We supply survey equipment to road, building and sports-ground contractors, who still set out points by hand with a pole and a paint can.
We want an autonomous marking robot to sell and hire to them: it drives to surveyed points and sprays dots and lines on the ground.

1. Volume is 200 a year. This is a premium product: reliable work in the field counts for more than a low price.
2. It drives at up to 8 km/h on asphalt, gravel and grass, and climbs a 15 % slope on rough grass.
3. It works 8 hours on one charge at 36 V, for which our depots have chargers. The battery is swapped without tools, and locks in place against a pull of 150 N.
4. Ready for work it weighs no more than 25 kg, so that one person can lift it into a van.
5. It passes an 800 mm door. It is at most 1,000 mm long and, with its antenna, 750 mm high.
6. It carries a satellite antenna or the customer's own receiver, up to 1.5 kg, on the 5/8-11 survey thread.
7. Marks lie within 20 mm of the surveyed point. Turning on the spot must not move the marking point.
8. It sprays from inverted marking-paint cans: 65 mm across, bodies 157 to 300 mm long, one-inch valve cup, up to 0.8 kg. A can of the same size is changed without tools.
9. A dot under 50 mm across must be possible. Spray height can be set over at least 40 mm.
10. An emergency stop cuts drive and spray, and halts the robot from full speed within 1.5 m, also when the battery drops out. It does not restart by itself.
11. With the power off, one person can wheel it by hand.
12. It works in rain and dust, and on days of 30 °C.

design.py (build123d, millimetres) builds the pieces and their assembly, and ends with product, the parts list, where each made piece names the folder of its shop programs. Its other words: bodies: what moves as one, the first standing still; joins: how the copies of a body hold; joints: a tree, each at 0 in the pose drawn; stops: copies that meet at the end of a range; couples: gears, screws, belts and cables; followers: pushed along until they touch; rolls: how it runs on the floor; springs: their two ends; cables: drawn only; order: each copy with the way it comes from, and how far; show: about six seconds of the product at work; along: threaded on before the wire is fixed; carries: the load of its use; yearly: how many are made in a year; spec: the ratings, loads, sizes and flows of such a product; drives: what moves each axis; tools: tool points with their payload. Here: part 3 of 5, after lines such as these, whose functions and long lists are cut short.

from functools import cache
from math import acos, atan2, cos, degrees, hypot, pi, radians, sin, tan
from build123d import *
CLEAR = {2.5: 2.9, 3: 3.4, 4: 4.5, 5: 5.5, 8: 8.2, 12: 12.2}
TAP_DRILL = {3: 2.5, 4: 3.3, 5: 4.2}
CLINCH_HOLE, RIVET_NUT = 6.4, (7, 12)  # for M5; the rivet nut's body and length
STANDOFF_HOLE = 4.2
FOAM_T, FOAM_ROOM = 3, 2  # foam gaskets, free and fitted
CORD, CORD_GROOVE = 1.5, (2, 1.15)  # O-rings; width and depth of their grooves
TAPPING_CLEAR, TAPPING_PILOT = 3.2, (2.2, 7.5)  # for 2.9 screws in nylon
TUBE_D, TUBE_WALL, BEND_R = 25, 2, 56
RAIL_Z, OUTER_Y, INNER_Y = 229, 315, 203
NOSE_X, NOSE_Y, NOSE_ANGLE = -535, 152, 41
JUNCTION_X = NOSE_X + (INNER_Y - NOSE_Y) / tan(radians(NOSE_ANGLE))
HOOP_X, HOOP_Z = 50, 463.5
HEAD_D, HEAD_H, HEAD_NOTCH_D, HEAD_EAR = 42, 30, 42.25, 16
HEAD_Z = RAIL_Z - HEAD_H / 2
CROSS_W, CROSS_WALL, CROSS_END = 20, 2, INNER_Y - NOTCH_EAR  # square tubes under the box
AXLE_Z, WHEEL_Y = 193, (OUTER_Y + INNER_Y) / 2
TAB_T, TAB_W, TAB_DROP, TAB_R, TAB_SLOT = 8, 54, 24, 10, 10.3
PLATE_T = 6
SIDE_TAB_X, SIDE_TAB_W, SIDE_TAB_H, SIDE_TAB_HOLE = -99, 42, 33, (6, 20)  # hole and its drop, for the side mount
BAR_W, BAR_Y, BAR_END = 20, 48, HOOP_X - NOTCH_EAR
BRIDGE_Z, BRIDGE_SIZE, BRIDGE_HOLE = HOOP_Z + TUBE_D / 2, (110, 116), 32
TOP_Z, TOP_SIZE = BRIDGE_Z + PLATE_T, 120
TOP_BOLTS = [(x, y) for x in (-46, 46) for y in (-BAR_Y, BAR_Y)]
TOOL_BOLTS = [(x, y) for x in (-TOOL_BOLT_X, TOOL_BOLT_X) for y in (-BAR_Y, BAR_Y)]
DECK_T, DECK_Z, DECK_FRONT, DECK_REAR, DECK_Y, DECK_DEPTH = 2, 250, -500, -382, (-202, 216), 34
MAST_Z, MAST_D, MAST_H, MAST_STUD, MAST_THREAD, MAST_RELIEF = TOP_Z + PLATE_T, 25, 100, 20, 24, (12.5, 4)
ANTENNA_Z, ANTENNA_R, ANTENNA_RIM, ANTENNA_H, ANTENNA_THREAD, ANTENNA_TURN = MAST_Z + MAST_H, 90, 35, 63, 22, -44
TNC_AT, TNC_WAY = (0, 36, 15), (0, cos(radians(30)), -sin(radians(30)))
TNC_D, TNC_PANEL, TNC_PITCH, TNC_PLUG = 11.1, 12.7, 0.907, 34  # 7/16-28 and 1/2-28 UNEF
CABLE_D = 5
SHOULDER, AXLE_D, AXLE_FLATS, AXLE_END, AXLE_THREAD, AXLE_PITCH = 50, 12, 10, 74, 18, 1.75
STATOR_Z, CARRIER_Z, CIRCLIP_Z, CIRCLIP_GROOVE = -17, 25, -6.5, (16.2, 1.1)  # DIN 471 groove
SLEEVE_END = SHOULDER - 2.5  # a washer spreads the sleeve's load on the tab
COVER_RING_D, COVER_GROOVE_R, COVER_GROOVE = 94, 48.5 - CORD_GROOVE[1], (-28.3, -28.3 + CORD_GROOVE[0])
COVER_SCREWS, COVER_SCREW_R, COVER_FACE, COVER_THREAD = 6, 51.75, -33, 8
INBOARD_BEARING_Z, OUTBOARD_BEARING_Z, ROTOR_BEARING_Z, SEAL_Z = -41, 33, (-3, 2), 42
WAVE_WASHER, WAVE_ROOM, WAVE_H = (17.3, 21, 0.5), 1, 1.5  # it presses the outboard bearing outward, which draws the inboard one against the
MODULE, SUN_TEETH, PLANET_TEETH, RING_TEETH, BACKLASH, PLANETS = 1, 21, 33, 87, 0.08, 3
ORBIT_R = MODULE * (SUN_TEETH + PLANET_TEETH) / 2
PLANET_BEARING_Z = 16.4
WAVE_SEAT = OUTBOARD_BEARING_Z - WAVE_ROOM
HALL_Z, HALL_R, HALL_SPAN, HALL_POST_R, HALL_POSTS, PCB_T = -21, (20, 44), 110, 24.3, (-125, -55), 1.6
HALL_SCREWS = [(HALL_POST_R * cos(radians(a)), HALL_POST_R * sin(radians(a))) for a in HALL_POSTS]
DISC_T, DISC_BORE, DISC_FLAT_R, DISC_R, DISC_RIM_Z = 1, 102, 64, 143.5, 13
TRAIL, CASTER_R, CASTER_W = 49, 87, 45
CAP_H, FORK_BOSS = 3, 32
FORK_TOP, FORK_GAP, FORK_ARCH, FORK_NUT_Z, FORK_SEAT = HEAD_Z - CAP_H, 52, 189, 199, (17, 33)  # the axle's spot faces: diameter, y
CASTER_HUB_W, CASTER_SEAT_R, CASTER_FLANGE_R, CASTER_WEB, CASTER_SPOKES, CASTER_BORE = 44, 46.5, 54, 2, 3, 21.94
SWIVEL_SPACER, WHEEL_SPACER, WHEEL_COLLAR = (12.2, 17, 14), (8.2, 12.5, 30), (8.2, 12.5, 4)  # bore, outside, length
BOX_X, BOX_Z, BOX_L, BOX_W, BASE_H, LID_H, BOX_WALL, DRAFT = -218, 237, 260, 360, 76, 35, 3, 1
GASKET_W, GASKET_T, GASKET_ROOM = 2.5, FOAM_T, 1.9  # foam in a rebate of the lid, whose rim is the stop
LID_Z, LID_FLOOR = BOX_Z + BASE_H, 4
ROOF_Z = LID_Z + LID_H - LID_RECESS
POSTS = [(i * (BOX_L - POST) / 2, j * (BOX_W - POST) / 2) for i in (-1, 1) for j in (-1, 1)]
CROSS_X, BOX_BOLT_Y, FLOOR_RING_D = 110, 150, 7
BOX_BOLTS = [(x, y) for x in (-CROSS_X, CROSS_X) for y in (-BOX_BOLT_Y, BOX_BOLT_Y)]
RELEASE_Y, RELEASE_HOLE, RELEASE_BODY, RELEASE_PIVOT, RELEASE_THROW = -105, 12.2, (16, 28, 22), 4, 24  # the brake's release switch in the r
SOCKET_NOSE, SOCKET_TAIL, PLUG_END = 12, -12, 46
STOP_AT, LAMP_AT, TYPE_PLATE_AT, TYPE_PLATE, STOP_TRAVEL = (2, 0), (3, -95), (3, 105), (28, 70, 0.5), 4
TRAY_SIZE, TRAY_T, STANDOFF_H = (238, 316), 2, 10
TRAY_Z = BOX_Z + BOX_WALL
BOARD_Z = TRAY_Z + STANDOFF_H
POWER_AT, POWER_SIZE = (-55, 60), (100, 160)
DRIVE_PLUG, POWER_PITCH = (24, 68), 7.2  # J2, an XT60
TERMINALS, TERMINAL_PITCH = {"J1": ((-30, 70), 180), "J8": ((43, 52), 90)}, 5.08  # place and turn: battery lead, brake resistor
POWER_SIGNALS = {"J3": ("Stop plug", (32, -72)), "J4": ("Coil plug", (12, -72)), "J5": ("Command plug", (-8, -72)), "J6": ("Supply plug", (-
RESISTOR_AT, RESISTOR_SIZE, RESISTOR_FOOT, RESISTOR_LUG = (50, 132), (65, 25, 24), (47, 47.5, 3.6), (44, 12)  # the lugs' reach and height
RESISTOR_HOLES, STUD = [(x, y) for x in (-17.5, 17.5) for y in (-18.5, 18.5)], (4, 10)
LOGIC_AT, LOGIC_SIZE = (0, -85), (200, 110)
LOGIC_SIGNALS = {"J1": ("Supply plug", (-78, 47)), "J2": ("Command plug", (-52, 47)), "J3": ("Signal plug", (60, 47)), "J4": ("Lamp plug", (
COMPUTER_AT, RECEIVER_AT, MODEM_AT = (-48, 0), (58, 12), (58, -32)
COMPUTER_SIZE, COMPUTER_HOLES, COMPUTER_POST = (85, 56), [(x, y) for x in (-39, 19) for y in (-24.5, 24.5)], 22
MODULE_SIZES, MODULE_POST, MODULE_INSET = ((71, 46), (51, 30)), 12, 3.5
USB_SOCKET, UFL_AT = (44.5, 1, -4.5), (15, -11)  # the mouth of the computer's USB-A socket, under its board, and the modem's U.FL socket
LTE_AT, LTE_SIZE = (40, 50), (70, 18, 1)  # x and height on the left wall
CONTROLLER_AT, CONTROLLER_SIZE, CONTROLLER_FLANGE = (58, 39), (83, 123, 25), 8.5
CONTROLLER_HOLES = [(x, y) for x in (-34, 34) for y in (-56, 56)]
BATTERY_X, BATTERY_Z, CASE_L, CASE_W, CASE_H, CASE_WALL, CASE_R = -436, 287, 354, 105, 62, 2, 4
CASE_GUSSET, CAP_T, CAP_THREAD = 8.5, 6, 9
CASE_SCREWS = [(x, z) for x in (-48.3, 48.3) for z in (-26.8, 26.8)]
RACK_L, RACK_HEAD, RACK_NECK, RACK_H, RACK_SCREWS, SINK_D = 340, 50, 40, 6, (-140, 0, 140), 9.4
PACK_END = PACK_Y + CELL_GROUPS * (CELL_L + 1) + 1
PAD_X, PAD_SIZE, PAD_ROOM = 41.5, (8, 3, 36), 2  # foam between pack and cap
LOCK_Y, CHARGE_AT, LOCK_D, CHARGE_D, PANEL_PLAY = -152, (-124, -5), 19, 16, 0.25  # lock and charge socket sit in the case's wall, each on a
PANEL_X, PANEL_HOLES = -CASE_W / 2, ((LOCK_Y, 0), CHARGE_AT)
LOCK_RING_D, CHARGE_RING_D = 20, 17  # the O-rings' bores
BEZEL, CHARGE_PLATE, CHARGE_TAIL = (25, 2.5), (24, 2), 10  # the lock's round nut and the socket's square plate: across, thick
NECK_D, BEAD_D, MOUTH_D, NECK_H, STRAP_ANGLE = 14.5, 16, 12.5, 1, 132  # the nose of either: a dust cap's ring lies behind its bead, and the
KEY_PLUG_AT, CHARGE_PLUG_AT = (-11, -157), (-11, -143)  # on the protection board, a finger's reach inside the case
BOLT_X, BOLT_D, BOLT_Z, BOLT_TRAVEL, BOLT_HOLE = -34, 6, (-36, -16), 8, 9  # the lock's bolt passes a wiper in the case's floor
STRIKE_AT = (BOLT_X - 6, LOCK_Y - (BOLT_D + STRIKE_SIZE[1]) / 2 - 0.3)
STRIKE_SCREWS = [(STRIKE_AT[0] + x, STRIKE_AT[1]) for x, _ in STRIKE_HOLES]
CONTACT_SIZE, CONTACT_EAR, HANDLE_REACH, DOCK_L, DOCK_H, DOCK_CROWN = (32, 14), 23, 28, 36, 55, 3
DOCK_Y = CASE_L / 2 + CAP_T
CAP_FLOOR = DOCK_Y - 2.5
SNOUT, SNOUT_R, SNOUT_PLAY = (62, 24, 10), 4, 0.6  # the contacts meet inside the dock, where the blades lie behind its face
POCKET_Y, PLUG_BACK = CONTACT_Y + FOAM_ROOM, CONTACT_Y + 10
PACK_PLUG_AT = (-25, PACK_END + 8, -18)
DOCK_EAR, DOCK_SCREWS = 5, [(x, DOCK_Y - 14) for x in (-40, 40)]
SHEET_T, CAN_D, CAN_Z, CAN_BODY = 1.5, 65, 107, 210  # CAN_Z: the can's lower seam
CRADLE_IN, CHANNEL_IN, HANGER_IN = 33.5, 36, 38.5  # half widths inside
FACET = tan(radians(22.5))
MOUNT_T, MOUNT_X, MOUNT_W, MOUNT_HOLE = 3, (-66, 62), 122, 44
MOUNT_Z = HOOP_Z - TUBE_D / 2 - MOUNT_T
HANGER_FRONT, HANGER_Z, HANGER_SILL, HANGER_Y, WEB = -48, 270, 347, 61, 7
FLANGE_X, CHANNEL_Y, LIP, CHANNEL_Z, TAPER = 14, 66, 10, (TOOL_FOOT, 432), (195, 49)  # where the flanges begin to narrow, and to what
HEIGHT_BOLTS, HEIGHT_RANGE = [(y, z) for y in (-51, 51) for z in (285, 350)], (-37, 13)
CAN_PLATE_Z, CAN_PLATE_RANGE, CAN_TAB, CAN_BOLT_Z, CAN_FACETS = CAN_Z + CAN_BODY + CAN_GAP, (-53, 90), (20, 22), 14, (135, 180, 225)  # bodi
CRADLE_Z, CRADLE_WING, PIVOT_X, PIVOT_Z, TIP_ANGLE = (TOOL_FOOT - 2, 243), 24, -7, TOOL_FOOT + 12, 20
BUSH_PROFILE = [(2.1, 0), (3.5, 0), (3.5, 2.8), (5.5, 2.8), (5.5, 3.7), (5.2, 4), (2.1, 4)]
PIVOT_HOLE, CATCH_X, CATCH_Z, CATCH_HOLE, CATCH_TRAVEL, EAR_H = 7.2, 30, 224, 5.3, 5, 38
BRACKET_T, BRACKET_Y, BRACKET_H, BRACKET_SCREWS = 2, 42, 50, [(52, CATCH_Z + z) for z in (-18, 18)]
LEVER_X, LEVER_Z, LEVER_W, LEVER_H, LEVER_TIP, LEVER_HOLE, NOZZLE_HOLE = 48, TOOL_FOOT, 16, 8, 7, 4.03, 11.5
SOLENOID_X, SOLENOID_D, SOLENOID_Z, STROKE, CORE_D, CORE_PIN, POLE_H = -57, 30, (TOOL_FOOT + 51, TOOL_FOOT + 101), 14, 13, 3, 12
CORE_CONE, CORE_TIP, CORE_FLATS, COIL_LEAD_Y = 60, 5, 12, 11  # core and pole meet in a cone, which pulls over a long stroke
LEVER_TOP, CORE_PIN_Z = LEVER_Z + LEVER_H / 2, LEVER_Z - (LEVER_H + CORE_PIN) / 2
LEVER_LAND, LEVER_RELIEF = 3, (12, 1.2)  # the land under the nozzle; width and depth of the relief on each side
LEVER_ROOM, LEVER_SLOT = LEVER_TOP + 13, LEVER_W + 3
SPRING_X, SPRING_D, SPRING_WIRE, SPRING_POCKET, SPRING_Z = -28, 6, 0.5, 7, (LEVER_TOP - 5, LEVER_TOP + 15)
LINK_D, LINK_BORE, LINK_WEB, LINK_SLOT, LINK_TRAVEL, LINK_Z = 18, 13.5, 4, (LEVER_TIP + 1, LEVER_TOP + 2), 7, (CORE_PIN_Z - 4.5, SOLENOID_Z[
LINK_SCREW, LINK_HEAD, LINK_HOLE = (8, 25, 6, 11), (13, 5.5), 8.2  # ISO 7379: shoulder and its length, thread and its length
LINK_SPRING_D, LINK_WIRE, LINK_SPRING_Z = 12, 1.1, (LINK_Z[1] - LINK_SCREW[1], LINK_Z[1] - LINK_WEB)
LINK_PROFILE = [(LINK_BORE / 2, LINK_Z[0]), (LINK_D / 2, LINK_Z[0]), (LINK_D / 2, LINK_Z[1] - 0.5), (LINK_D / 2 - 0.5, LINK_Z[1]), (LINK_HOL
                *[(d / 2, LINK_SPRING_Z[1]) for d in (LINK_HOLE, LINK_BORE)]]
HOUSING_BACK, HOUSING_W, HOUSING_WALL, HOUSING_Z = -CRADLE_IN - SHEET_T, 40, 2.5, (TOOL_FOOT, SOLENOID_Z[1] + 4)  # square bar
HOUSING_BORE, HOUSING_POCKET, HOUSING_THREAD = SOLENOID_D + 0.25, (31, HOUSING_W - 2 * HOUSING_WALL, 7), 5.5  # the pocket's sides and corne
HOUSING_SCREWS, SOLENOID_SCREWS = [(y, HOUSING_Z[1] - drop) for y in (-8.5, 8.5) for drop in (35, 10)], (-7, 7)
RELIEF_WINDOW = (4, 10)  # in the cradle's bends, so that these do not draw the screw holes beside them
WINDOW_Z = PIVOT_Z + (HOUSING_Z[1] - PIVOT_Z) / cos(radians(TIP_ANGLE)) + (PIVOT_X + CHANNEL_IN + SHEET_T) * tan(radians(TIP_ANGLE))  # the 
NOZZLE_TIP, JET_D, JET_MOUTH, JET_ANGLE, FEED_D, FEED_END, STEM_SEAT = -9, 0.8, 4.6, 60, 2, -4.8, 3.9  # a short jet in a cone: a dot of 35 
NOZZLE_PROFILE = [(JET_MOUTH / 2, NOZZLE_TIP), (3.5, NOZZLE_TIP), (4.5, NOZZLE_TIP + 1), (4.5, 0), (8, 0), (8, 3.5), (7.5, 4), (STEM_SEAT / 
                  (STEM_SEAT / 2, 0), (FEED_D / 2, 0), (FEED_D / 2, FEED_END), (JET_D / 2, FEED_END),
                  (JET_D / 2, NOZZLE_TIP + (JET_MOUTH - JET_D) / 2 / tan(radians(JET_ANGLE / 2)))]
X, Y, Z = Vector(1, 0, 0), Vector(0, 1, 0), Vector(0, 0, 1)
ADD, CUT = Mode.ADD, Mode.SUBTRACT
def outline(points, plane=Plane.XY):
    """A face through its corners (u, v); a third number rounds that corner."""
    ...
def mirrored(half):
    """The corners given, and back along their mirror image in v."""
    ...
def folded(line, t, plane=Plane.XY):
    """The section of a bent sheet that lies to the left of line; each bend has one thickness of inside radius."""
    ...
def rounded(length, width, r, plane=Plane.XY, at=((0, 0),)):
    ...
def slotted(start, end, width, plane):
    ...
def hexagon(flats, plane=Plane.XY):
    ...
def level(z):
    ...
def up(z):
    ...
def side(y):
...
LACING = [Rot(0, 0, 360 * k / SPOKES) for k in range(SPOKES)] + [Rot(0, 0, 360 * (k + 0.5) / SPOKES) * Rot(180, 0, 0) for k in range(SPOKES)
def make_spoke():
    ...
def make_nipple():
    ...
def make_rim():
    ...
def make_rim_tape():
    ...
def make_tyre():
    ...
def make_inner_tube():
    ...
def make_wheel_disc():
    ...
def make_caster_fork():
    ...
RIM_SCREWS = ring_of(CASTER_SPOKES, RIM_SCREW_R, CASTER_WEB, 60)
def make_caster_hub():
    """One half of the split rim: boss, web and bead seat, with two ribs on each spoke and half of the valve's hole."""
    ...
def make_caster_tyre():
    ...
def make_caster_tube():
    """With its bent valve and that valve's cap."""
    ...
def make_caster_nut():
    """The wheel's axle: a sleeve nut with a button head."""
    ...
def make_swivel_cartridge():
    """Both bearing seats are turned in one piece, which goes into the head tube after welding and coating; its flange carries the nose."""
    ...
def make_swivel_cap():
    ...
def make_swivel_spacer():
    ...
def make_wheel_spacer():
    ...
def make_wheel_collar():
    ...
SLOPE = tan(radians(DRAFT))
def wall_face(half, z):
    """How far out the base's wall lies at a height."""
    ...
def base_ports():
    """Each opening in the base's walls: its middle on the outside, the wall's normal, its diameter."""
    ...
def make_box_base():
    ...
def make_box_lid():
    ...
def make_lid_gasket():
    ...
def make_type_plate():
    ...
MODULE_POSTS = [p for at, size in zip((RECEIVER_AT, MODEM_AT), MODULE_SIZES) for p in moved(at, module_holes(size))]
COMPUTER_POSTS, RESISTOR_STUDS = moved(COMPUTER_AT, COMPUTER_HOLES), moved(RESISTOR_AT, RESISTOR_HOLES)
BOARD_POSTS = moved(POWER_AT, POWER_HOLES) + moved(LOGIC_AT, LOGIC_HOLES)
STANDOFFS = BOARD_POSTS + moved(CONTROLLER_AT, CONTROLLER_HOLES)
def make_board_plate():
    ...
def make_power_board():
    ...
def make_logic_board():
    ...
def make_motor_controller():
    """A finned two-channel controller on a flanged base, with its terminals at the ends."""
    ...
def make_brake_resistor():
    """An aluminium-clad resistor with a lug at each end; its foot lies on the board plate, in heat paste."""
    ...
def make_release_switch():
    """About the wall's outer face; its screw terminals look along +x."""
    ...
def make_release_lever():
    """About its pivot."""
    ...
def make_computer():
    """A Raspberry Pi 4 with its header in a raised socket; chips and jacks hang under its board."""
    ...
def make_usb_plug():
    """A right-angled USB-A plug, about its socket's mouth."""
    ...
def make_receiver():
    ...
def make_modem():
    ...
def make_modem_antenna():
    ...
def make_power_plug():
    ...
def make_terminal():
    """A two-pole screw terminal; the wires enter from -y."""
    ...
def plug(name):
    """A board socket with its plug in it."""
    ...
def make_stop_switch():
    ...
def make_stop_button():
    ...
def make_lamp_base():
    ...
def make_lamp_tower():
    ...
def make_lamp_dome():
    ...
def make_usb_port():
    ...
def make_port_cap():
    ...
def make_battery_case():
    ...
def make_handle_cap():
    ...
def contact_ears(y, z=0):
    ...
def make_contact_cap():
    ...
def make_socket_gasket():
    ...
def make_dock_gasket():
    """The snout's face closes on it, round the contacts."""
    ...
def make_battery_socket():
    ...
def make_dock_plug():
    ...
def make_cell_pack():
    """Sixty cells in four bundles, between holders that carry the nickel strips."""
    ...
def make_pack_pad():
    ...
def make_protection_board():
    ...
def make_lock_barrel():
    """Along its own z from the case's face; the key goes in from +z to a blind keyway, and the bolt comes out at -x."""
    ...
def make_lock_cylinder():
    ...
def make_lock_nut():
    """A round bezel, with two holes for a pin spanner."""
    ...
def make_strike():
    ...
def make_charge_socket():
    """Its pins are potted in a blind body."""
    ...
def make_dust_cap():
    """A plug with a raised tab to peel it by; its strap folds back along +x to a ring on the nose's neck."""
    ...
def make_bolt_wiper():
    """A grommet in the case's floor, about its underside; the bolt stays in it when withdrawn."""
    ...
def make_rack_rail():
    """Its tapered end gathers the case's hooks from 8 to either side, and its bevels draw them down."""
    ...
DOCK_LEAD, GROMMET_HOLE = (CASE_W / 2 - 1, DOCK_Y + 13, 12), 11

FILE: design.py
def dock_body(t, top):
    """The dock's outside, inset by t; its end is crowned both ways."""
    w, sections = CASE_W / 2 - 1, []
    for z in (0, top / 2, top):
        end = DOCK_Y + DOCK_L - t - DOCK_CROWN * (2 * z / DOCK_H - 1) ** 2
        sections.append(outline([(t - w, DOCK_Y + t), (w - t, DOCK_Y + t), (w - t, end - 7, 8 - t), (0, end + 1, 200), (t - w, end - 7, 8 - t)], level(z)))
    loft(sections, mode=CUT if t else ADD)


def make_battery_dock():
    """About the middle of the battery's place on the deck."""
    (cw, ch), z = CONTACT_SIZE, BATTERY_Z - DECK_Z
    pocket = [size + 2 * SNOUT_PLAY for size in SNOUT[:2]]
    with BuildPart() as part:
        dock_body(0, DOCK_H)
        fillet(part.edges().group_by(Axis.Z)[-1].filter_by(lambda e: e.center().Y > DOCK_Y + 1), 3)
        dock_body(3, DOCK_H - 3)
        block((-pocket[0] / 2 - 2.5, pocket[0] / 2 + 2.5), (DOCK_Y, POCKET_Y + 2.5), (z - pocket[1] / 2 - 2.5, DOCK_H - 2))
        block((-CONTACT_EAR - 7, CONTACT_EAR + 7), (POCKET_Y, PLUG_BACK + 2.5), (z - ch / 2 - 2.5, z + ch / 2 + 2.5))
        rods(contact_ears(PLUG_BACK, z), Y, 8, 10.5)
        extrude(rounded(*pocket, SNOUT_R + SNOUT_PLAY, side(POCKET_Y), [(0, z)]), POCKET_Y - DOCK_Y, mode=CUT)
        block((-CONTACT_EAR - 4.3, CONTACT_EAR + 4.3), (POCKET_Y, PLUG_BACK), (z - ch / 2 - 0.3, z + ch / 2 + 0.3), CUT)
        block((2 - cw / 2, cw / 2 - 2), (POCKET_Y + 2.5, PLUG_BACK + 2.5), (z - ch, z + ch / 2 - 2), CUT)  # the leads' way down
        holes([(x, DOCK_Y + 6, z) for x in (-CONTACT_EAR, CONTACT_EAR)], -Z, 4, pocket[1])  # drains in front of the gasket
        holes(contact_ears(PLUG_BACK, z), Y, *TAPPING_PILOT)
        extrude(rounded(20, 30, 3, at=[(x, y + 3) for x, y in DOCK_SCREWS]), DOCK_EAR)
        with Locations(*[(*p, DOCK_EAR) for p in DOCK_SCREWS]):
            CounterSinkHole(CLEAR[4] / 2, SINK_D / 2, DOCK_EAR, counter_sink_angle=90)
        holes([DOCK_LEAD], -X, GROMMET_HOLE, 4)
    return part.part


# Spray tool

def make_mount_plate():
    with BuildPart() as part:
        extrude(rounded(MOUNT_X[1] - MOUNT_X[0], MOUNT_W, 4, at=[(sum(MOUNT_X) / 2, 0)]), MOUNT_T)
        holes([(0, 0, 0)], Z, MOUNT_HOLE, MOUNT_T)
        holes([(*p, 0) for p in TOOL_BOLTS], Z, CLEAR[5], MOUNT_T)
    return part.part


def crossed_webs(us, vs, plane):
    """Four triangles in a rectangle, which leave an X."""
    w, h = us[1] - us[0], vs[1] - vs[0]
    with BuildSketch(plane) as sketch:
        with Locations((sum(us) / 2, sum(vs) / 2)):
            Rectangle(w, h)
            for s in (-1, 1):
                Rectangle(2 * hypot(w, h), WEB, rotation=s * degrees(atan2(h, w)), mode=CUT)
        fillet(sketch.vertices(), 1.5)
    return sketch.sketch


def make_tool_carrier():
    t, y, back = SHEET_T, HANGER_IN, FLANGE_X - SHEET_T
    with BuildPart() as part:
        extrude(folded([(back, -HANGER_Y), (back, -y), (HANGER_FRONT + t, -y), (HANGER_FRONT + t, y), (back, y), (back, HANGER_Y)], t, level(HANGER_Z)),
                MOUNT_Z - HANGER_Z)
        extrude(outline([(HANGER_FRONT - 1, HANGER_Z), (HANGER_FRONT - 1, HANGER_SILL), (HANGER_FRONT + 5, HANGER_SILL), (-20, 318), (0, HANGER_Z)], side(0)),
                HANGER_Y, both=True, mode=CUT)
        extrude(crossed_webs((-30, 30), (HANGER_SILL + 9, MOUNT_Z - 18), Plane.YZ.offset(HANGER_FRONT)), t, mode=CUT)
        extrude(crossed_webs((HANGER_FRONT + 9, back - 9), (HANGER_SILL + 2, MOUNT_Z - 18), side(0)), HANGER_Y, both=True, mode=CUT)
        holes([(HANGER_FRONT, v, MOUNT_Z - 9) for v in (-18, 18)], X, 9, t)
        holes([(back, v, z) for v, z in HEIGHT_BOLTS], -X, CLINCH_HOLE, t)
    return part.part


def facet(angle, r):
    """The upright plane at r from the can's axis that looks outward at that angle; v is the height."""
    return Plane(polar(r, angle), x_dir=polar(1, angle + 90), z_dir=polar(1, angle))


def make_tool_channel():
    t, a, (low, high) = SHEET_T, CHANNEL_IN, CHANNEL_Z
    half = [(FLANGE_X - LIP, -CHANNEL_Y), (FLANGE_X, -CHANNEL_Y), (FLANGE_X, -a), (-a * FACET, -a), (-a, -a * FACET)]
    with BuildPart() as part:
        extrude(folded(mirrored(half), t, level(low)), high - low)
        block((-2 * a, -a * FACET + 1), (-a - t - 1, a + t + 1), (low, WINDOW_Z), CUT)
        for s in (-1, 1):
            extrude(outline([(s * TAPER[1], low), (s * (CHANNEL_Y - 4.5), TAPER[0]), (s * (CHANNEL_Y + 1), TAPER[0]), (s * (CHANNEL_Y + 1), low)], Plane.YZ),
                    FLANGE_X + 1, mode=CUT)
        for y, z in HEIGHT_BOLTS:
            extrude(slotted((y, z - HEIGHT_RANGE[1] + 0.25), (y, z - HEIGHT_RANGE[0] - 0.25), CLEAR[5], Plane.YZ.offset(FLANGE_X)), -t, mode=CUT)
        round_corners(part, [(FLANGE_X - t / 2, s * TAPER[1], low) for s in (-1, 1)], 6)
        for angle in CAN_FACETS:
            z = CAN_PLATE_Z + CAN_BOLT_Z
            extrude(slotted((0, z + CAN_PLATE_RANGE[0] + 0.25), (0, z + CAN_PLATE_RANGE[1] - 0.25), CLEAR[5], facet(angle, a - 1)), t + 2, mode=CUT)
        holes([(PIVOT_X, -a - t, PIVOT_Z)], Y, PIVOT_HOLE, 2 * (a + t))
        holes([(FLANGE_X, y, z) for y, z in BRACKET_SCREWS], -X, CLEAR[4], t)
    return part.part


def make_can_plate():
    """Its bolts' heads face the can's axis, and are reached from the channel's open rear at any height."""
    t, (w, h) = SHEET_T, CAN_TAB
    a = CHANNEL_IN - 2 * t - 1
    with BuildPart() as part:
        extrude(outline(mirrored([(FLANGE_X - 4, a, 3), (-a * FACET, a), (-a, a * FACET)])), t)
        for angle in CAN_FACETS:
            across = Plane((0, 0, 0), x_dir=polar(1, angle), z_dir=polar(1, angle - 90))
            extrude(folded([(a - 1, 0), (CHANNEL_IN, 0), (CHANNEL_IN, h)], t, across), w / 2, both=True)
            holes([polar(CHANNEL_IN, angle, CAN_BOLT_Z)], -polar(1, angle), CLEAR[5], t)
        round_corners(part, [facet(angle, CHANNEL_IN - t / 2).from_local_coords((s * w / 2, h)) for angle in CAN_FACETS for s in (-1, 1)], 3)
    return part.part


def make_can_cradle():
    t, a, (low, high) = SHEET_T, CRADLE_IN, CRADLE_Z
    wing = CRADLE_WING * cos(pi / 4)
    half = [(a * FACET + wing, wing - a), (a * FACET, -a), (-a * FACET, -a), (-a, -a * FACET)]
    ear = high - EAR_H
    with BuildPart() as part:
        extrude(folded(mirrored(half), t, level(low)), high - low)
        block((a * FACET - 1, a + 2), (0, a + 2), (ear - 3, high), CUT)
        extrude(outline([(0, ear), (CATCH_X + 9, CATCH_Z - 10, 5), (CATCH_X + 9, CATCH_Z + 8, 5), (a * FACET + 4, high), (0, high)], side(a)), -t)
        for angle, top, s in ((-45, high, 1), (45, ear - 3, -1)):
            edge = s * (CRADLE_WING - a * FACET)
            extrude(outline([(edge - s * 10, top), (edge + s, top + 1), (edge + s, top - 33)], facet(angle, a - 1)), t + 2, mode=CUT)
            round_corners(part, [facet(angle, a + t / 2).from_local_coords(p) for p in ((edge, low), (edge - s * 10, top))], 3)
        for y, z in HOUSING_SCREWS:
            s = 1 if y < 0 else -1
            for angle, way in ((180, s), (180 + 45 * s, -s)):
                us = [way * (a * FACET + u) for u in (-RELIEF_WINDOW[0] / 2, 1)]
                extrude(outline([(u, z + v * RELIEF_WINDOW[1] / 2) for u, v in zip(us + us[::-1], (-1, -1, 1, 1))], facet(angle, a - 0.5)), t + 1, dir=polar(1, angle), mode=CUT)
        block((-a - 2, 1 - a), (-LEVER_SLOT / 2, LEVER_SLOT / 2), (low, LEVER_ROOM), CUT)
        extrude(slotted((CATCH_X, CATCH_Z - 0.8), (CATCH_X, CATCH_Z + 0.8), CATCH_HOLE, side(a)), -t, mode=CUT)
        holes([(PIVOT_X, -a - t, PIVOT_Z)], Y, CLEAR[4], 2 * (a + t))
        holes([(-a, y, z) for y, z in HOUSING_SCREWS], -X, CLEAR[3], t)
    return part.part

def make_can_seat():
    """It takes the can's shoulder; the small housing behind it carries the lever's pin."""
    a, low, half = CRADLE_IN, CRADLE_Z[0], LEVER_W / 2 + 0.4
    with BuildPart() as part:
        with BuildSketch(level(low)) as plan:
            RegularPolygon(a, 8, major_radius=False, rotation=22.5)
            fillet(plan.vertices(), 3)
        extrude(amount=CAN_Z - low)
        extrude(outline([(a - 2, low - 7), (LEVER_X + 11, low - 7, 2), (LEVER_X + 11, PIVOT_Z, 2), (LEVER_X + 2, CAN_Z - 4, 2), (a - 2, CAN_Z - 4)], side(0)), 15,
                both=True)
        fillet(part.edges().filter_by(lambda edge: abs(abs(edge.center().Y) - 15) < 0.01 and edge.center().X > a + 5), 1.5)
        turned([(0, low), (17, low), (17, CAN_Z - 13.5), (25, CAN_Z - 9), (30, CAN_Z - 4), (30.5, CAN_Z), (0, CAN_Z)], CUT)
        block((0, LEVER_X + 8), (-half, half), (low - 7, PIVOT_Z), CUT)
        extrude(outline([(0, low), (0, LEVER_ROOM - 5.5), (-a - 1, LEVER_ROOM - 1), (-a - 1, low)], side(0)), half, both=True, mode=CUT)
        holes([(SPRING_X, 0, low)], Z, SPRING_POCKET + 0.3, SPRING_Z[1] - low)
        holes([(LEVER_X, -15, LEVER_Z)], Y, 4.2, 30)
        for s in (-1, 1):
            holes([(PIVOT_X, s * a, PIVOT_Z)], Y * -s, 5, 10)
    return part.part


def lever_plan():
    return mirrored([(LEVER_X + 6, LEVER_W / 2, 2), (-33, LEVER_W / 2, 4), (-43, LEVER_TIP / 2, 6), (SOLENOID_X - 4, LEVER_TIP / 2)])


def lever_blank():
    with BuildPart() as part:
        extrude(outline(lever_plan(), level(LEVER_TOP)), -LEVER_H)
    return part.part


def make_trigger_lever():
    """It lifts the nozzle by a narrow land across its middle, so that the valve's stem is not bent."""
    blank, (width, depth) = lever_blank(), LEVER_RELIEF
    with BuildPart() as part:
        add(blank)
        for s in (-1, 1):
            block((s * LEVER_LAND / 2, s * (LEVER_LAND / 2 + width)), (-LEVER_W, LEVER_W), (LEVER_TOP - depth, LEVER_TOP), CUT)
        holes([(0, 0, LEVER_TOP)], -Z, NOZZLE_HOLE, LEVER_H)
        holes([(SPRING_X, 0, SPRING_Z[0])], Z, SPRING_POCKET, LEVER_H)
        holes([(LEVER_X, -LEVER_W / 2, LEVER_Z)], Y, LEVER_HOLE, LEVER_W)
    return part.part


def make_lever_pin():
    return solid_of([(0, -1.5), (3, -1.5), (3, 0), (2, 0), (2, 30.3), (1.6, 30.3), (1.6, 30.95), (2, 30.95), (2, 32.2), (1.7, 32.5), (0, 32.5)])


def make_return_spring():
    return sleeve(SPRING_D - 2 * SPRING_WIRE, SPRING_D, SPRING_Z[1] - SPRING_Z[0])


SOLENOID_LEAD, SOLENOID_LEAD_HOLE = Vector(SOLENOID_X, -HOUSING_W / 2, SOLENOID_Z[0] - 10), 9


def make_solenoid_housing():
    """The coil's heat sink: the coil is bedded in its bore with heat paste. It is open below, and drains there."""
    back, (low, high) = HOUSING_BACK, HOUSING_Z
    with BuildPart() as part:
        extrude(rounded(HOUSING_W, HOUSING_W, 1, level(low), [(back - HOUSING_W / 2, 0)]), high - low)
        holes([(SOLENOID_X, 0, low)], Z, HOUSING_BORE, SOLENOID_Z[1] - low)
        extrude(rounded(*HOUSING_POCKET, level(low), [(SOLENOID_X, 0)]), SOLENOID_Z[0] - low, mode=CUT)
        block((SOLENOID_X, back), (-LEVER_SLOT / 2, LEVER_SLOT / 2), (low, LEVER_ROOM), CUT)
        holes([(SOLENOID_X, y, high) for y in SOLENOID_SCREWS], -Z, CLEAR[3], high - SOLENOID_Z[1])
        holes([(back, y, z) for y, z in HOUSING_SCREWS], -X, 3, HOUSING_THREAD)
        holes([(back, y, z) for y, z in HOUSING_SCREWS], -X, TAP_DRILL[3], HOUSING_THREAD + 1)
        holes([SOLENOID_LEAD], Y, SOLENOID_LEAD_HOLE, HOUSING_WALL)
    return part.part


def pole_face(r, tip):
    """The half section of the core's nose and of its seat, from the axis out to a radius."""
    return [(0, tip), (CORE_TIP / 2, tip), (r, tip - (r - CORE_TIP / 2) / tan(radians(CORE_CONE / 2)))]


def make_solenoid_coil():
    (low, high), bore = SOLENOID_Z, CORE_D / 2 + 0.1
    with BuildPart() as part:
        turned([(bore, low), (SOLENOID_D / 2, low), (SOLENOID_D / 2, high), (0, high), *pole_face(bore, high - POLE_H)])
        holes([(0, y, high) for y in SOLENOID_SCREWS], -Z, 3, 7)
    return part.part


def make_solenoid_core():
    """Its end is tapped, and has two flats for a spanner."""
    end, (*_, d, length) = LINK_Z[1], LINK_SCREW
    with BuildPart() as part:
        turned([(CORE_D / 2, end), (0, end), *pole_face(CORE_D / 2, SOLENOID_Z[1] - POLE_H - STROKE)])
        for s in (-1, 1):
            block((s * CORE_FLATS / 2, s * CORE_D), (-CORE_D, CORE_D), (end, end + 6), CUT)
        holes([(0, 0, end)], Z, d, length + 2)
    return part.part


def make_spring_link():
    """A cup, forked for the lever's tip, which lies on its cross pin."""
    width, top = LINK_SLOT
    with BuildPart() as part:
        turned(LINK_PROFILE)
        block((-LINK_D, LINK_D), (-width / 2, width / 2), (LINK_Z[0], top), CUT)
        holes([(0, -LINK_D / 2, CORE_PIN_Z)], Y, CORE_PIN, LINK_D)
    return part.part


def make_link_screw():
    """About its shoulder's end; the thread points up."""
    (shoulder, length, d, thread_length), (head, height) = LINK_SCREW, LINK_HEAD
    with BuildPart() as part:
        turned([(0, -length - height), (head / 2 - 0.5, -length - height), (head / 2, 0.5 - length - height), (head / 2, -length), (shoulder / 2, -length), (shoulder / 2, 0),
                (d / 2, 0), (d / 2, thread_length - 0.7), (d / 2 - 0.7, thread_length), (0, thread_length)])
        extrude(hexagon(4, level(-length - height)), 3.3, mode=CUT)
    return part.part


def make_link_spring():
    return sleeve(LINK_SPRING_D - 2 * LINK_WIRE, LINK_SPRING_D, LINK_SPRING_Z[1] - LINK_SPRING_Z[0])


@cache
def make_pivot_bush():
    with BuildPart() as part:
        turned(BUSH_PROFILE)
    return part.part


def make_plunger_bracket():
    t, h = BRACKET_T, BRACKET_H / 2
    with BuildPart() as part:
        extrude(folded([(FLANGE_X, CHANNEL_Y - 3), (FLANGE_X, BRACKET_Y), (CATCH_X + 13, BRACKET_Y)], t, level(CATCH_Z)), h, both=True)
        for s in (-1, 1):
            extrude(outline([(FLANGE_X + 9, CATCH_Z + s * h), (CATCH_X + 13, CATCH_Z + s * h), (CATCH_X + 13, CATCH_Z + s * 9)], side(BRACKET_Y)), -t, mode=CUT)
        round_corners(part, [p for s in (-1, 1) for p in ((FLANGE_X + t / 2, CHANNEL_Y - 3, CATCH_Z + s * h), (CATCH_X + 13, BRACKET_Y + t / 2, CATCH_Z + s * 9))], 4)
        holes([(CATCH_X, BRACKET_Y, CATCH_Z)], Y, 10.2, t)
        holes([(FLANGE_X, y, z) for y, z in BRACKET_SCREWS], X, CLEAR[4], t)
    return part.part


def make_plunger_body():
    with BuildPart() as part:
        extrude(hexagon(14), 5)
        turned([(0, -7.5), (5, -7.5), (5, 5), (6.5, 5), (6.5, 17), (0, 17)])
        holes([(0, 0, -7.5)], Z, 5.1, 25)
    return part.part


def make_plunger_pin():
    with BuildPart() as part:
        turned([(0, -12), (2, -12), (2.5, -11.5), (2.5, 17), (8, 17), (8, 21), (12, 23), (12, 30, 2), (0, 31)])
        holes(ring_of(20, 12.4, 22), Z, 2, 10)  # flutes
    return part.part


def make_spray_can():
    """Upside down: 65 mm body, one-inch valve cup."""
    r, top = CAN_D / 2, CAN_Z + CAN_BODY
    dome = [(0, 5), (2.05, 5), (2.05, 15), (5, 15), (5, 12), (13, 12), (13, 15.5), (16.3, 15.5), (16.3, 12.5), (24.3, 8), (29.2, 3.2), (29.6, 0), (r, 0)]
    with BuildPart() as part:
        turned([(x, CAN_Z - drop) for x, drop in dome] + [(r, top - 2), (r - 1.5, top), (r - 3, top), (18, top - 9, 40), (0, top - 11)])
    return part.part


def make_valve_stem():
    with BuildPart() as part:
        rods([(0, 0, LEVER_TOP)], Z, 4, 13.5)
        holes([(0, 0, LEVER_TOP)], Z, FEED_D, 13.5)
    return part.part


def make_nozzle():
    with BuildPart() as part:
        turned(NOZZLE_PROFILE)
    return part.part


# Places

SIDES = (-1, 1)  # left, right
HUBS = [Pos(0, s * WHEEL_Y, AXLE_Z) * Rot(0, 0, 90 - 90 * s) * Rot(-90, 0, 0) for s in SIDES]  # a hub's own y points down
ORBITS = [hub * Rot(0, 0, 360 * k / PLANETS) * Pos(ORBIT_R, 0, 0) for hub in HUBS for k in range(PLANETS)]
AXLE_ENDS = [hub * Rot(0, turn, 0) * Pos(0, 0, SHOULDER + TAB_T) for hub in HUBS for turn in (0, 180)]
RAILS = [Pos(0, 0, RAIL_Z) * Rot(90 - 90 * s, 0, 0) for s in SIDES]
SWIVEL = Pos(NOSE_X, 0, 0)
CASTER = Pos(NOSE_X + TRAIL, 0, CASTER_R) * Rot(-90, 0, 0)
BOX = Pos(BOX_X, 0, BOX_Z)
PORTS = [BOX * facing(at, way) for at, way, _ in base_ports()]
STOP, LAMP = [Pos(BOX_X + x, y, ROOF_Z) for x, y in (STOP_AT, LAMP_AT)]
POWER, LOGIC = [Pos(BOX_X + x, y, BOARD_Z) for x, y in (POWER_AT, LOGIC_AT)]
CONTROLLER = Pos(BOX_X + CONTROLLER_AT[0], CONTROLLER_AT[1], TRAY_Z + TRAY_T)
RESISTOR = Pos(BOX_X + RESISTOR_AT[0], RESISTOR_AT[1], TRAY_Z + TRAY_T)
BATTERY_TERMINAL, BRAKE_TERMINAL = [POWER * Pos(*at, PCB_T) * Rot(0, 0, turn) for at, turn in TERMINALS.values()]
USB_PLUG = LOGIC * Pos(*COMPUTER_AT, COMPUTER_POST) * Pos(USB_SOCKET)
POWER_PLUGS, LOGIC_PLUGS = [{name: board * Pos(*at, PCB_T) for name, at in sockets.values()} for board, sockets in ((POWER, POWER_SIGNALS), (LOGIC, LOGIC_SIGNALS))]
LTE = BOX * Plane((LTE_AT[0], BOX_WALL - wall_face(BOX_W / 2, LTE_AT[1]), LTE_AT[1]), x_dir=X, z_dir=Y + Z * SLOPE).location
DECK, BATTERY = Pos(BATTERY_X, 0, DECK_Z), Pos(BATTERY_X, 0, BATTERY_Z)
LOCK, CHARGER = [BATTERY * Pos(PANEL_X, *p) * Rot(0, -90, 0) for p in PANEL_HOLES]
DUST_CAPS = [place * up(t) * Rot(0, 0, 90 - STRAP_ANGLE) for place, (_, t) in ((LOCK, BEZEL), (CHARGER, CHARGE_PLATE))]
KEY_PLUG, CHARGE_PLUG = [BATTERY * Pos(*at, -2.4) * Rot(0, 0, 90) for at in (KEY_PLUG_AT, CHARGE_PLUG_AT)]
PACK_PLUG = BATTERY * Plane(PACK_PLUG_AT, x_dir=Y, z_dir=X).location
USB, GLAND, *MOTOR_PORTS, TOOL_PORT, ANTENNA_PORT, _ = PORTS
RELEASE = Plane(PORTS[-1].position, x_dir=Y, z_dir=X - Z * SLOPE).location
ANTENNA = Pos(0, 0, ANTENNA_Z) * Rot(0, 0, ANTENNA_TURN)
TNC = ANTENNA * facing(TNC_AT, TNC_WAY)
TIES = [Pos(HOOP_X, 120, HOOP_Z) * Rot(90, 0, 0), *[Pos(HOOP_X, INNER_Y, z) for z in (395, 325)]]
PLUNGER = facing((CATCH_X, BRACKET_Y + BRACKET_T, CATCH_Z), Y)
CAN_BOLTS = [facing(polar(CHANNEL_IN, a, CAN_PLATE_Z + CAN_BOLT_Z), -polar(1, a)) for a in CAN_FACETS]
PIVOTS = [facing((PIVOT_X, s * (CRADLE_IN + SHEET_T), PIVOT_Z), Y * s) for s in SIDES]
UNDER = Rot(180, 0, 0)


if __name__ == "__main__":
    assembly = Compound(children=[
        *[rail * make_outer_rail() for rail in RAILS],  # Outer rail
        *[rail * Pos(JUNCTION_X, INNER_Y, 0) * make_inner_rail() for rail in RAILS],  # Inner rail
        *[Pos(x, 0, RAIL_Z) * make_hoop() for x in (-HOOP_X, HOOP_X)],  # Hoop
        *[BOX * Pos(x, 0, -CROSS_W / 2) * make_cross_tube() for x in (-CROSS_X, CROSS_X)],  # Cross tube
        SWIVEL * up(HEAD_Z) * make_head_tube(),  # Head tube-1
        SWIVEL * up(RAIL_Z) * make_spine(),  # Spine-1
        DECK * make_deck(),  # Deck-1
        *[Pos(0, s * (WHEEL_Y + out * (SHOULDER + TAB_T / 2)) + TAB_T / 2, AXLE_Z) * Rot(90, 0, 0) * make_axle_tab() for s in SIDES for out in (1, -1)],  # Axle tab
        *[Pos(SIDE_TAB_X, s * OUTER_Y + PLATE_T / 2, RAIL_Z - TUBE_D / 2) * Rot(90, 0, 0) * make_side_tab() for s in SIDES],  # Side tab
        *[Pos(0, s * BAR_Y, HOOP_Z) * make_bridge_bar() for s in SIDES],  # Bridge bar
        up(BRIDGE_Z) * make_bridge_plate(),  # Bridge plate-1

        up(TOP_Z) * make_top_plate(),  # Top plate-1
        *[Pos(*p, MAST_Z) * washer(5) for p in TOP_BOLTS],  # Top washer
        *[Pos(*p, MAST_Z + 1) * screw("button", 5, 12) for p in TOP_BOLTS],  # Top screw
        up(TOP_Z) * UNDER * make_mast_bolt(),  # Mast bolt-1
        up(MAST_Z) * make_mast(),  # Mast-1
        ANTENNA * make_antenna_base(),  # Antenna base-1
        ANTENNA * make_antenna_mount(),  # Antenna mount-1
        ANTENNA * make_antenna_bumper(),  # Antenna bumper-1
        ANTENNA * make_antenna_patch(),  # Antenna patch-1
        ANTENNA * make_radome(),  # Radome-1
        TNC * make_antenna_socket(),  # Antenna socket-1
        *[socket * cable_plug(TNC_D, TNC_PLUG) for socket in (TNC * up(10), ANTENNA_PORT)],  # Antenna plug
        *[tie * make_cable_tie() for tie in TIES],  # Cable tie

        *[hub * make_axle() for hub in HUBS],  # Axle
        *[hub * make_key() for hub in HUBS],  # Stator key
        *[hub * make_stator() for hub in HUBS],  # Stator
        *[hub * up(CIRCLIP_Z) * make_circlip() for hub in HUBS],  # Circlip
        *[hub * make_windings() for hub in HUBS],  # Windings
        *[hub * up(HALL_Z - PCB_T) * make_hall_board() for hub in HUBS],  # Hall board
        *[hub * Pos(*p, HALL_Z - PCB_T) * UNDER * screw("cap", 2.5, 6) for hub in HUBS for p in HALL_SCREWS],  # Hall screw
        *[hub * make_magnet_ring() for hub in HUBS],  # Magnet ring
        *[hub * make_rotor_bell() for hub in HUBS],  # Rotor bell
        *[hub * up(z) * inner_ring("6802") for hub in HUBS for z in ROTOR_BEARING_Z],  # Rotor bearing inner
        *[hub * up(z) * outer_ring("6802") for hub in HUBS for z in ROTOR_BEARING_Z],  # Rotor bearing outer
        *[hub * make_rotor_spacer() for hub in HUBS],  # Rotor spacer
        *[hub * make_sun_gear() for hub in HUBS],  # Sun gear
        *[hub * make_planet_carrier() for hub in HUBS],  # Planet carrier
        *[orbit * make_planet_gear() for orbit in ORBITS],  # Planet gear
        *[orbit * make_planet_pin() for orbit in ORBITS],  # Planet pin
        *[orbit * up(CARRIER_Z - 1.6) * washer(8) for orbit in ORBITS],  # Planet washer
        *[orbit * up(PLANET_BEARING_Z) * inner_ring("608") for orbit in ORBITS],  # Planet bearing inner
        *[orbit * up(PLANET_BEARING_Z) * outer_ring("608") for orbit in ORBITS],  # Planet bearing outer
        *[hub * up(WAVE_SEAT + (WAVE_ROOM - WAVE_H) / 2) * make_wave_washer() for hub in HUBS],  # Wave washer
        *[hub * make_ring_gear() for hub in HUBS],  # Ring gear
        *[hub * make_hub_shell() for hub in HUBS],  # Hub shell
        *[hub * up(OUTBOARD_BEARING_Z) * inner_ring("6903") for hub in HUBS],  # Shell bearing inner
        *[hub * up(OUTBOARD_BEARING_Z) * outer_ring("6903") for hub in HUBS],  # Shell bearing outer
        *[hub * up(SEAL_Z) * shaft_seal(17, 28) for hub in HUBS],  # Shell seal
        *[hub * up(SLEEVE_END) * washer(12) for hub in HUBS],  # Axle washer
        *[hub * make_hub_cover() for hub in HUBS],  # Hub cover
        *[hub * up(sum(COVER_GROOVE) / 2) * o_ring(COVER_RING_D) for hub in HUBS],  # Cover O-ring
        *[hub * up(INBOARD_BEARING_Z) * inner_ring("6804") for hub in HUBS],  # Cover bearing inner
        *[hub * up(INBOARD_BEARING_Z) * outer_ring("6804") for hub in HUBS],  # Cover bearing outer
        *[hub * UNDER * up(SEAL_Z) * shaft_seal(20, 30) for hub in HUBS],  # Cover seal
        *[hub * Pos(p.X, p.Y, COVER_FACE) * UNDER * screw("button", 3, 10) for hub in HUBS for p in COVER_HOLES],  # Cover screw
        *[hub * make_rim() for hub in HUBS],  # Rim
        *[hub * place * make_spoke() for hub in HUBS for place in LACING],  # Spoke
        *[hub * place * NIPPLE * make_nipple() for hub in HUBS for place in LACING],  # Nipple
        *[hub * make_rim_tape() for hub in HUBS],  # Rim tape
        *[hub * make_inner_tube() for hub in HUBS],  # Inner tube
        *[hub * make_tyre() for hub in HUBS],  # Tyre
        *[hub * make_wheel_disc() for hub in HUBS],  # Wheel disc
        *[hub * Pos(p + Z * DISC_T) * screw("button", 3, 6) for hub in HUBS for p in DISC_SCREWS],  # Disc screw
        *[end * make_torque_washer() for end in AXLE_ENDS],  # Torque washer
        *[end * up(3) * make_dome_nut() for end in AXLE_ENDS],  # Axle nut

        SWIVEL * up(HEAD_Z) * make_swivel_cartridge(),  # Swivel cartridge-1
        *[SWIVEL * up(z) * inner_ring("6001") for z in (HEAD_Z, HEAD_Z + HEAD_H - 8)],  # Swivel bearing inner
        *[SWIVEL * up(z) * outer_ring("6001") for z in (HEAD_Z, HEAD_Z + HEAD_H - 8)],  # Swivel bearing outer
        SWIVEL * up(HEAD_Z + 8) * make_swivel_spacer(),  # Swivel spacer-1
        *[SWIVEL * end * make_swivel_cap() for end in (up(HEAD_Z) * UNDER, up(HEAD_Z + HEAD_H))],  # Swivel cap
        SWIVEL * up(HEAD_Z + HEAD_H + CAP_H) * screw("button", 12, 65),  # Swivel bolt-1
        SWIVEL * up(FORK_NUT_Z) * UNDER * lock_nut(12),  # Swivel nut-1
        SWIVEL * make_caster_fork(),  # Caster fork-1
        CASTER * UNDER * make_caster_hub(),  # Caster hub-1
        CASTER * make_caster_hub(),  # Caster rim half-1
        *[CASTER * UNDER * Pos(p) * screw("button", 4, 8) for p in RIM_SCREWS],  # Rim screw
        *[CASTER * Pos(p) * nut(4, 7, 3.2) for p in RIM_SCREWS],  # Rim nut
        CASTER * make_caster_tyre(),  # Caster tyre-1
        CASTER * make_caster_tube(),  # Caster tube-1
        *[CASTER * up(z) * inner_ring("608") for z in (-CASTER_HUB_W / 2, CASTER_HUB_W / 2 - 7)],  # Caster bearing inner
        *[CASTER * up(z) * outer_ring("608") for z in (-CASTER_HUB_W / 2, CASTER_HUB_W / 2 - 7)],  # Caster bearing outer
        CASTER * up(-WHEEL_SPACER[2] / 2) * make_wheel_spacer(),  # Wheel spacer-1
        *[CASTER * up(z) * make_wheel_collar() for z in (-FORK_GAP / 2, CASTER_HUB_W / 2)],  # Wheel collar
        CASTER * UNDER * up(FORK_SEAT[1]) * washer(8),  # Caster washer-1
        CASTER * UNDER * up(FORK_SEAT[1] + 1.6) * make_caster_nut(),  # Caster nut-1
        CASTER * up(FORK_SEAT[1]) * washer(6),  # Caster bolt washer-1
        CASTER * up(FORK_SEAT[1] + 1.6) * screw("button", 6, 16),  # Caster bolt-1

        BOX * make_box_base(),  # Box base-1
        *[BOX * Pos(*p, BASE_H) * heat_insert(4, 8) for p in POSTS],  # Lid insert
        BOX * up(BASE_H + (GASKET_ROOM - GASKET_T) / 2) * make_lid_gasket(),  # Lid gasket-1
        Pos(BOX_X, 0, LID_Z) * make_box_lid(),  # Box lid-1
        *[Pos(BOX_X + x, y, LID_Z + LID_FLOOR) * screw("cap", 4, 12) for x, y in POSTS],  # Lid screw
        Pos(BOX_X + TYPE_PLATE_AT[0], TYPE_PLATE_AT[1], ROOF_Z) * make_type_plate(),  # Type plate-1
        STOP * make_stop_switch(),  # Stop switch-1
        STOP * make_stop_button(),  # Stop button-1
        LAMP * make_lamp_base(),  # Lamp base-1
        LAMP * make_lamp_tower(),  # Lamp tower-1
        LAMP * make_lamp_dome(),  # Lamp dome-1
        USB * make_usb_port(),  # USB port-1
        USB * make_port_cap(),  # Port cap-1
        *[place * up(-BOX_WALL) * UNDER * nut(22, 27, 5) for place in (STOP, LAMP, USB)],  # Panel nut
        GLAND * make_gland(),  # Lead gland-1
        *[port * panel_socket(16, 16) for port in MOTOR_PORTS],  # Wheel socket
        *[port * up(-BOX_WALL) * UNDER * nut(16, 22, 5) for port in (GLAND, *MOTOR_PORTS)],  # Gland nut
        *[port * cable_plug(16, PLUG_END) for port in MOTOR_PORTS],  # Wheel plug
        TOOL_PORT * panel_socket(12, 12),  # Tool socket-1
        TOOL_PORT * up(-BOX_WALL) * UNDER * nut(12, 17, 5),  # Tool socket nut-1
        TOOL_PORT * cable_plug(12, PLUG_END),  # Tool plug-1
        ANTENNA_PORT * panel_socket(TNC_PANEL, TNC_D),  # Bulkhead socket-1
        ANTENNA_PORT * up(-BOX_WALL) * UNDER * nut(TNC_PANEL, 16, 3),  # Bulkhead nut-1
        RELEASE * make_release_switch(),  # Release switch-1
        RELEASE * up(RELEASE_PIVOT) * Rot(-RELEASE_THROW / 2, 0, 0) * make_release_lever(),  # Release lever-1
        RELEASE * nut(12, 15, 2.5),  # Release nut-1
        BOX * up(BOX_WALL) * make_board_plate(),  # Board plate-1
        *[BOX * Pos(*p, BOX_WALL + TRAY_T) * screw("cap", 5, 16) for p in BOX_BOLTS],  # Box bolt
        *[BOX * Pos(*p, CORD_GROOVE[1] / 2) * o_ring(FLOOR_RING_D) for p in BOX_BOLTS],  # Floor O-ring
        *[BOX * Pos(*p, -RIVET_NUT[1]) * sleeve(5, *RIVET_NUT) for p in BOX_BOLTS],  # Rivet nut
        *[BOX * Pos(*p, BOX_WALL) * sleeve(3, STANDOFF_HOLE, STANDOFF_H) for p in STANDOFFS],  # Standoff
        *[BOX * Pos(*p, BOX_WALL + STANDOFF_H + PCB_T) * screw("button", 3, 6) for p in BOARD_POSTS],  # Board screw
        POWER * make_power_board(),  # Power board-1
        POWER * Pos(*DRIVE_PLUG, PCB_T) * make_power_plug(),  # Power plug-1
        *[place * make_terminal() for place in (BATTERY_TERMINAL, BRAKE_TERMINAL)],  # Terminal
        RESISTOR * make_brake_resistor(),  # Brake resistor-1
        *[BOX * Pos(*p, BOX_WALL) * make_stud() for p in RESISTOR_STUDS],  # Resistor stud
        *[RESISTOR * Pos(*p, RESISTOR_FOOT[2]) * nut(4, 7, 3.2) for p in RESISTOR_HOLES],  # Resistor nut
        POWER_PLUGS["Stop plug"] * plug("Stop plug"),  # Stop plug-1
        POWER_PLUGS["Coil plug"] * plug("Coil plug"),  # Coil plug-1
        LOGIC * make_logic_board(),  # Logic board-1
        *[board["Command plug"] * plug("Command plug") for board in (POWER_PLUGS, LOGIC_PLUGS)],  # Command plug
        *[board["Supply plug"] * plug("Supply plug") for board in (POWER_PLUGS, LOGIC_PLUGS)],  # Supply plug
        LOGIC_PLUGS["Signal plug"] * plug("Signal plug"),  # Signal plug-1
        LOGIC_PLUGS["Lamp plug"] * plug("Lamp plug"),  # Lamp plug-1
        *[LOGIC * Pos(*p, 0) * sleeve(2.5, STANDOFF_HOLE, COMPUTER_POST) for p in COMPUTER_POSTS],  # Computer post
        *[LOGIC * Pos(*p, COMPUTER_POST + PCB_T) * screw("button", 2.5, 6) for p in COMPUTER_POSTS],  # Computer screw
        *[LOGIC * Pos(*p, 0) * sleeve(3, STANDOFF_HOLE, MODULE_POST) for p in MODULE_POSTS],  # Module post
        *[LOGIC * Pos(*p, MODULE_POST + PCB_T) * screw("button", 3, 6) for p in MODULE_POSTS],  # Module screw
        LOGIC * Pos(*COMPUTER_AT, PCB_T) * make_computer(),  # Computer-1

        LOGIC * Pos(*RECEIVER_AT, PCB_T) * make_receiver(),  # GNSS receiver-1
        LOGIC * Pos(*MODEM_AT, PCB_T) * make_modem(),  # Modem-1
        USB_PLUG * make_usb_plug(),  # USB plug-1
        LTE * make_modem_antenna(),  # Modem antenna-1
        CONTROLLER * make_motor_controller(),  # Motor controller-1
        *[CONTROLLER * Pos(*p, CONTROLLER_FLANGE) * washer(3) for p in CONTROLLER_HOLES],  # Controller washer
        *[CONTROLLER * Pos(*p, CONTROLLER_FLANGE + 0.5) * screw("button", 3, 6) for p in CONTROLLER_HOLES],  # Controller screw

        DECK * make_rack_rail(),  # Rack rail-1
        *[DECK * Pos(0, y, RACK_H - 0.22) * screw("flat", 4, 16) for y in RACK_SCREWS],  # Rack screw
        DECK * make_battery_dock(),  # Battery dock-1
        *[DECK * Pos(*p, DOCK_EAR - 0.22) * screw("flat", 4, 16) for p in DOCK_SCREWS],  # Dock screw
        *[DECK * Pos(*p, -DECK_T) * UNDER * lock_nut(4) for p in [(0, y) for y in RACK_SCREWS] + DOCK_SCREWS],  # Deck nut
        DECK * facing(DOCK_LEAD, X) * grommet(7, GROMMET_HOLE, 3),  # Dock grommet-1
        BATTERY * make_dock_plug(),  # Dock plug-1
        BATTERY * side(POCKET_Y).location * make_dock_gasket(),  # Dock gasket-1
        *[BATTERY * facing(at, -Y) * make_tapping_screw() for at in contact_ears(PLUG_BACK - 3) + contact_ears(CAP_FLOOR - 3)],  # Contact screw
        DECK * Pos(*STRIKE_AT, 0) * make_strike(),  # Strike-1
        *[DECK * Pos(*p, -DECK_T) * UNDER * washer(4) for p in STRIKE_SCREWS],  # Strike washer
        *[DECK * Pos(*p, -DECK_T - 0.8) * UNDER * screw("button", 4, 8) for p in STRIKE_SCREWS],  # Strike screw
        BATTERY * make_battery_case(),  # Battery case-1
        BATTERY * make_cell_pack(),  # Cell pack-1
        *[BATTERY * Pos(s * PAD_X, PACK_END + PAD_SIZE[1] / 2, 0) * make_pack_pad() for s in SIDES],  # Pack pad
        BATTERY * make_protection_board(),  # Protection board-1
        KEY_PLUG * plug("Signal plug"),  # Signal plug-2
        CHARGE_PLUG * plug("Charger plug"),  # Charger plug-1
        PACK_PLUG * make_power_plug(),  # Pack plug-1
        BATTERY * make_handle_cap(),  # Handle cap-1
        BATTERY * make_contact_cap(),  # Contact cap-1
        BATTERY * make_battery_socket(),  # Battery socket-1
        BATTERY * side(CAP_FLOOR + FOAM_ROOM).location * make_socket_gasket(),  # Socket gasket-1
        *[BATTERY * facing((x, s * (CASE_L / 2 + CAP_T - 2), z), Y * s) * screw("button", 3, 12) for s in SIDES for x, z in CASE_SCREWS],  # Cap screw
        LOCK * make_lock_barrel(),  # Lock barrel-1
        LOCK * make_lock_cylinder(),  # Lock cylinder-1
        BATTERY * Pos(BOLT_X, LOCK_Y, BOLT_Z[0]) * dowel(BOLT_D, BOLT_Z[1] - BOLT_Z[0]),  # Lock bolt-1
        BATTERY * Pos(BOLT_X, LOCK_Y, -CASE_H / 2) * make_bolt_wiper(),  # Bolt wiper-1
        LOCK * up(-CASE_WALL - CORD_GROOVE[1] / 2) * o_ring(LOCK_RING_D),  # Lock O-ring-1
        LOCK * make_lock_nut(),  # Lock nut-1
        CHARGER * make_charge_socket(),  # Charge socket-1
        CHARGER * up(CORD_GROOVE[1] / 2) * o_ring(CHARGE_RING_D),  # Socket O-ring-1
        CHARGER * up(-CASE_WALL) * UNDER * nut(CHARGE_D, 19, 3),  # Socket nut-1
        DUST_CAPS[0] * make_dust_cap(),  # Lock cap-1
        DUST_CAPS[1] * make_dust_cap(),  # Charge cap-1

        up(MOUNT_Z) * make_mount_plate(),  # Mount plate-1
        make_tool_carrier(),  # Tool carrier-1
        *[Pos(*p, MOUNT_Z) * UNDER * screw("cap", 5, 12) for p in TOOL_BOLTS],  # Tool bolt
        *[facing((FLANGE_X - 2 * SHEET_T, y, z), -X) * make_clinch_nut() for y, z in HEIGHT_BOLTS],  # Height nut
        *[facing((FLANGE_X, y, z), X) * washer(5) for y, z in HEIGHT_BOLTS],  # Height washer
        *[facing((FLANGE_X + 1, y, z), X) * screw("cap", 5, 8) for y, z in HEIGHT_BOLTS],  # Height bolt
        make_tool_channel(),  # Tool channel-1
        up(CAN_PLATE_Z) * make_can_plate(),  # Can plate-1
        *[bolt * up(SHEET_T) * washer(5) for bolt in CAN_BOLTS],  # Can plate washer
        *[bolt * up(SHEET_T + 1) * screw("cap", 5, 10) for bolt in CAN_BOLTS],  # Can plate bolt
        *[bolt * up(-SHEET_T) * UNDER * make_flange_nut() for bolt in CAN_BOLTS],  # Can plate nut
        make_plunger_bracket(),  # Plunger bracket-1
        *[facing((FLANGE_X + BRACKET_T, y, z), X) * screw("button", 4, 10) for y, z in BRACKET_SCREWS],  # Bracket screw
        *[facing((FLANGE_X - SHEET_T, y, z), -X) * lock_nut(4) for y, z in BRACKET_SCREWS],  # Bracket nut
        PLUNGER * make_plunger_body(),  # Plunger body-1
        PLUNGER * make_plunger_pin(),  # Plunger knob-1
        PLUNGER * up(-BRACKET_T) * UNDER * nut(10, 16, 5),  # Plunger nut-1
        make_can_cradle(),  # Can cradle-1
        make_can_seat(),  # Can seat-1
        *[pivot * up(-SHEET_T) * heat_insert(4, 8) for pivot in PIVOTS],  # Pivot insert
        *[pivot * make_pivot_bush() for pivot in PIVOTS],  # Pivot bush
        *[pivot * up(4) * screw("button", 4, 12) for pivot in PIVOTS],  # Pivot screw
        make_trigger_lever(),  # Trigger lever-1
        facing((LEVER_X, -15, LEVER_Z), Y) * make_lever_pin(),  # Lever pin-1
        facing((LEVER_X, 15.3, LEVER_Z), Y) * e_clip(3.2, 7, 0.6),  # Lever clip-1
        Pos(SPRING_X, 0, SPRING_Z[0]) * make_return_spring(),  # Return spring-1
        make_solenoid_housing(),  # Solenoid housing-1
        *[facing((-CRADLE_IN, y, z), X) * screw("button", 3, 6) for y, z in HOUSING_SCREWS],  # Housing screw
        facing(SOLENOID_LEAD, -Y) * grommet(CABLE_D, SOLENOID_LEAD_HOLE, HOUSING_WALL),  # Housing grommet-1
        Pos(SOLENOID_X, 0, 0) * make_solenoid_coil(),  # Solenoid coil-1
        Pos(SOLENOID_X, 0, 0) * make_solenoid_core(),  # Solenoid core-1
        Pos(SOLENOID_X, 0, 0) * make_spring_link(),  # Spring link-1
        Pos(SOLENOID_X, 0, LINK_SPRING_Z[0]) * make_link_spring(),  # Link spring-1
        Pos(SOLENOID_X, 0, LINK_Z[1]) * make_link_screw(),  # Link screw-1
        facing((SOLENOID_X, -LINK_D / 2, CORE_PIN_Z), Y) * sleeve(1.8, CORE_PIN, LINK_D),  # Core pin-1
        *[Pos(SOLENOID_X, y, HOUSING_Z[1]) * screw("button", 3, 10) for y in SOLENOID_SCREWS],  # Solenoid screw
        make_spray_can(),  # Spray can-1
        make_valve_stem(),  # Valve stem-1
        up(LEVER_TOP) * make_nozzle(),  # Nozzle-1
    ])


YELLOW, STEEL, BLACK = "#e6bd1e paint", "stainless steel", "#1c1c1e plastic"
TUBE_ALLOY, PLATE_ALLOY, SHEET_ALLOY, STAINLESS = "aluminium 6061-T4", "aluminium 6061-T6", "aluminium 5052-H32", "stainless steel 304"
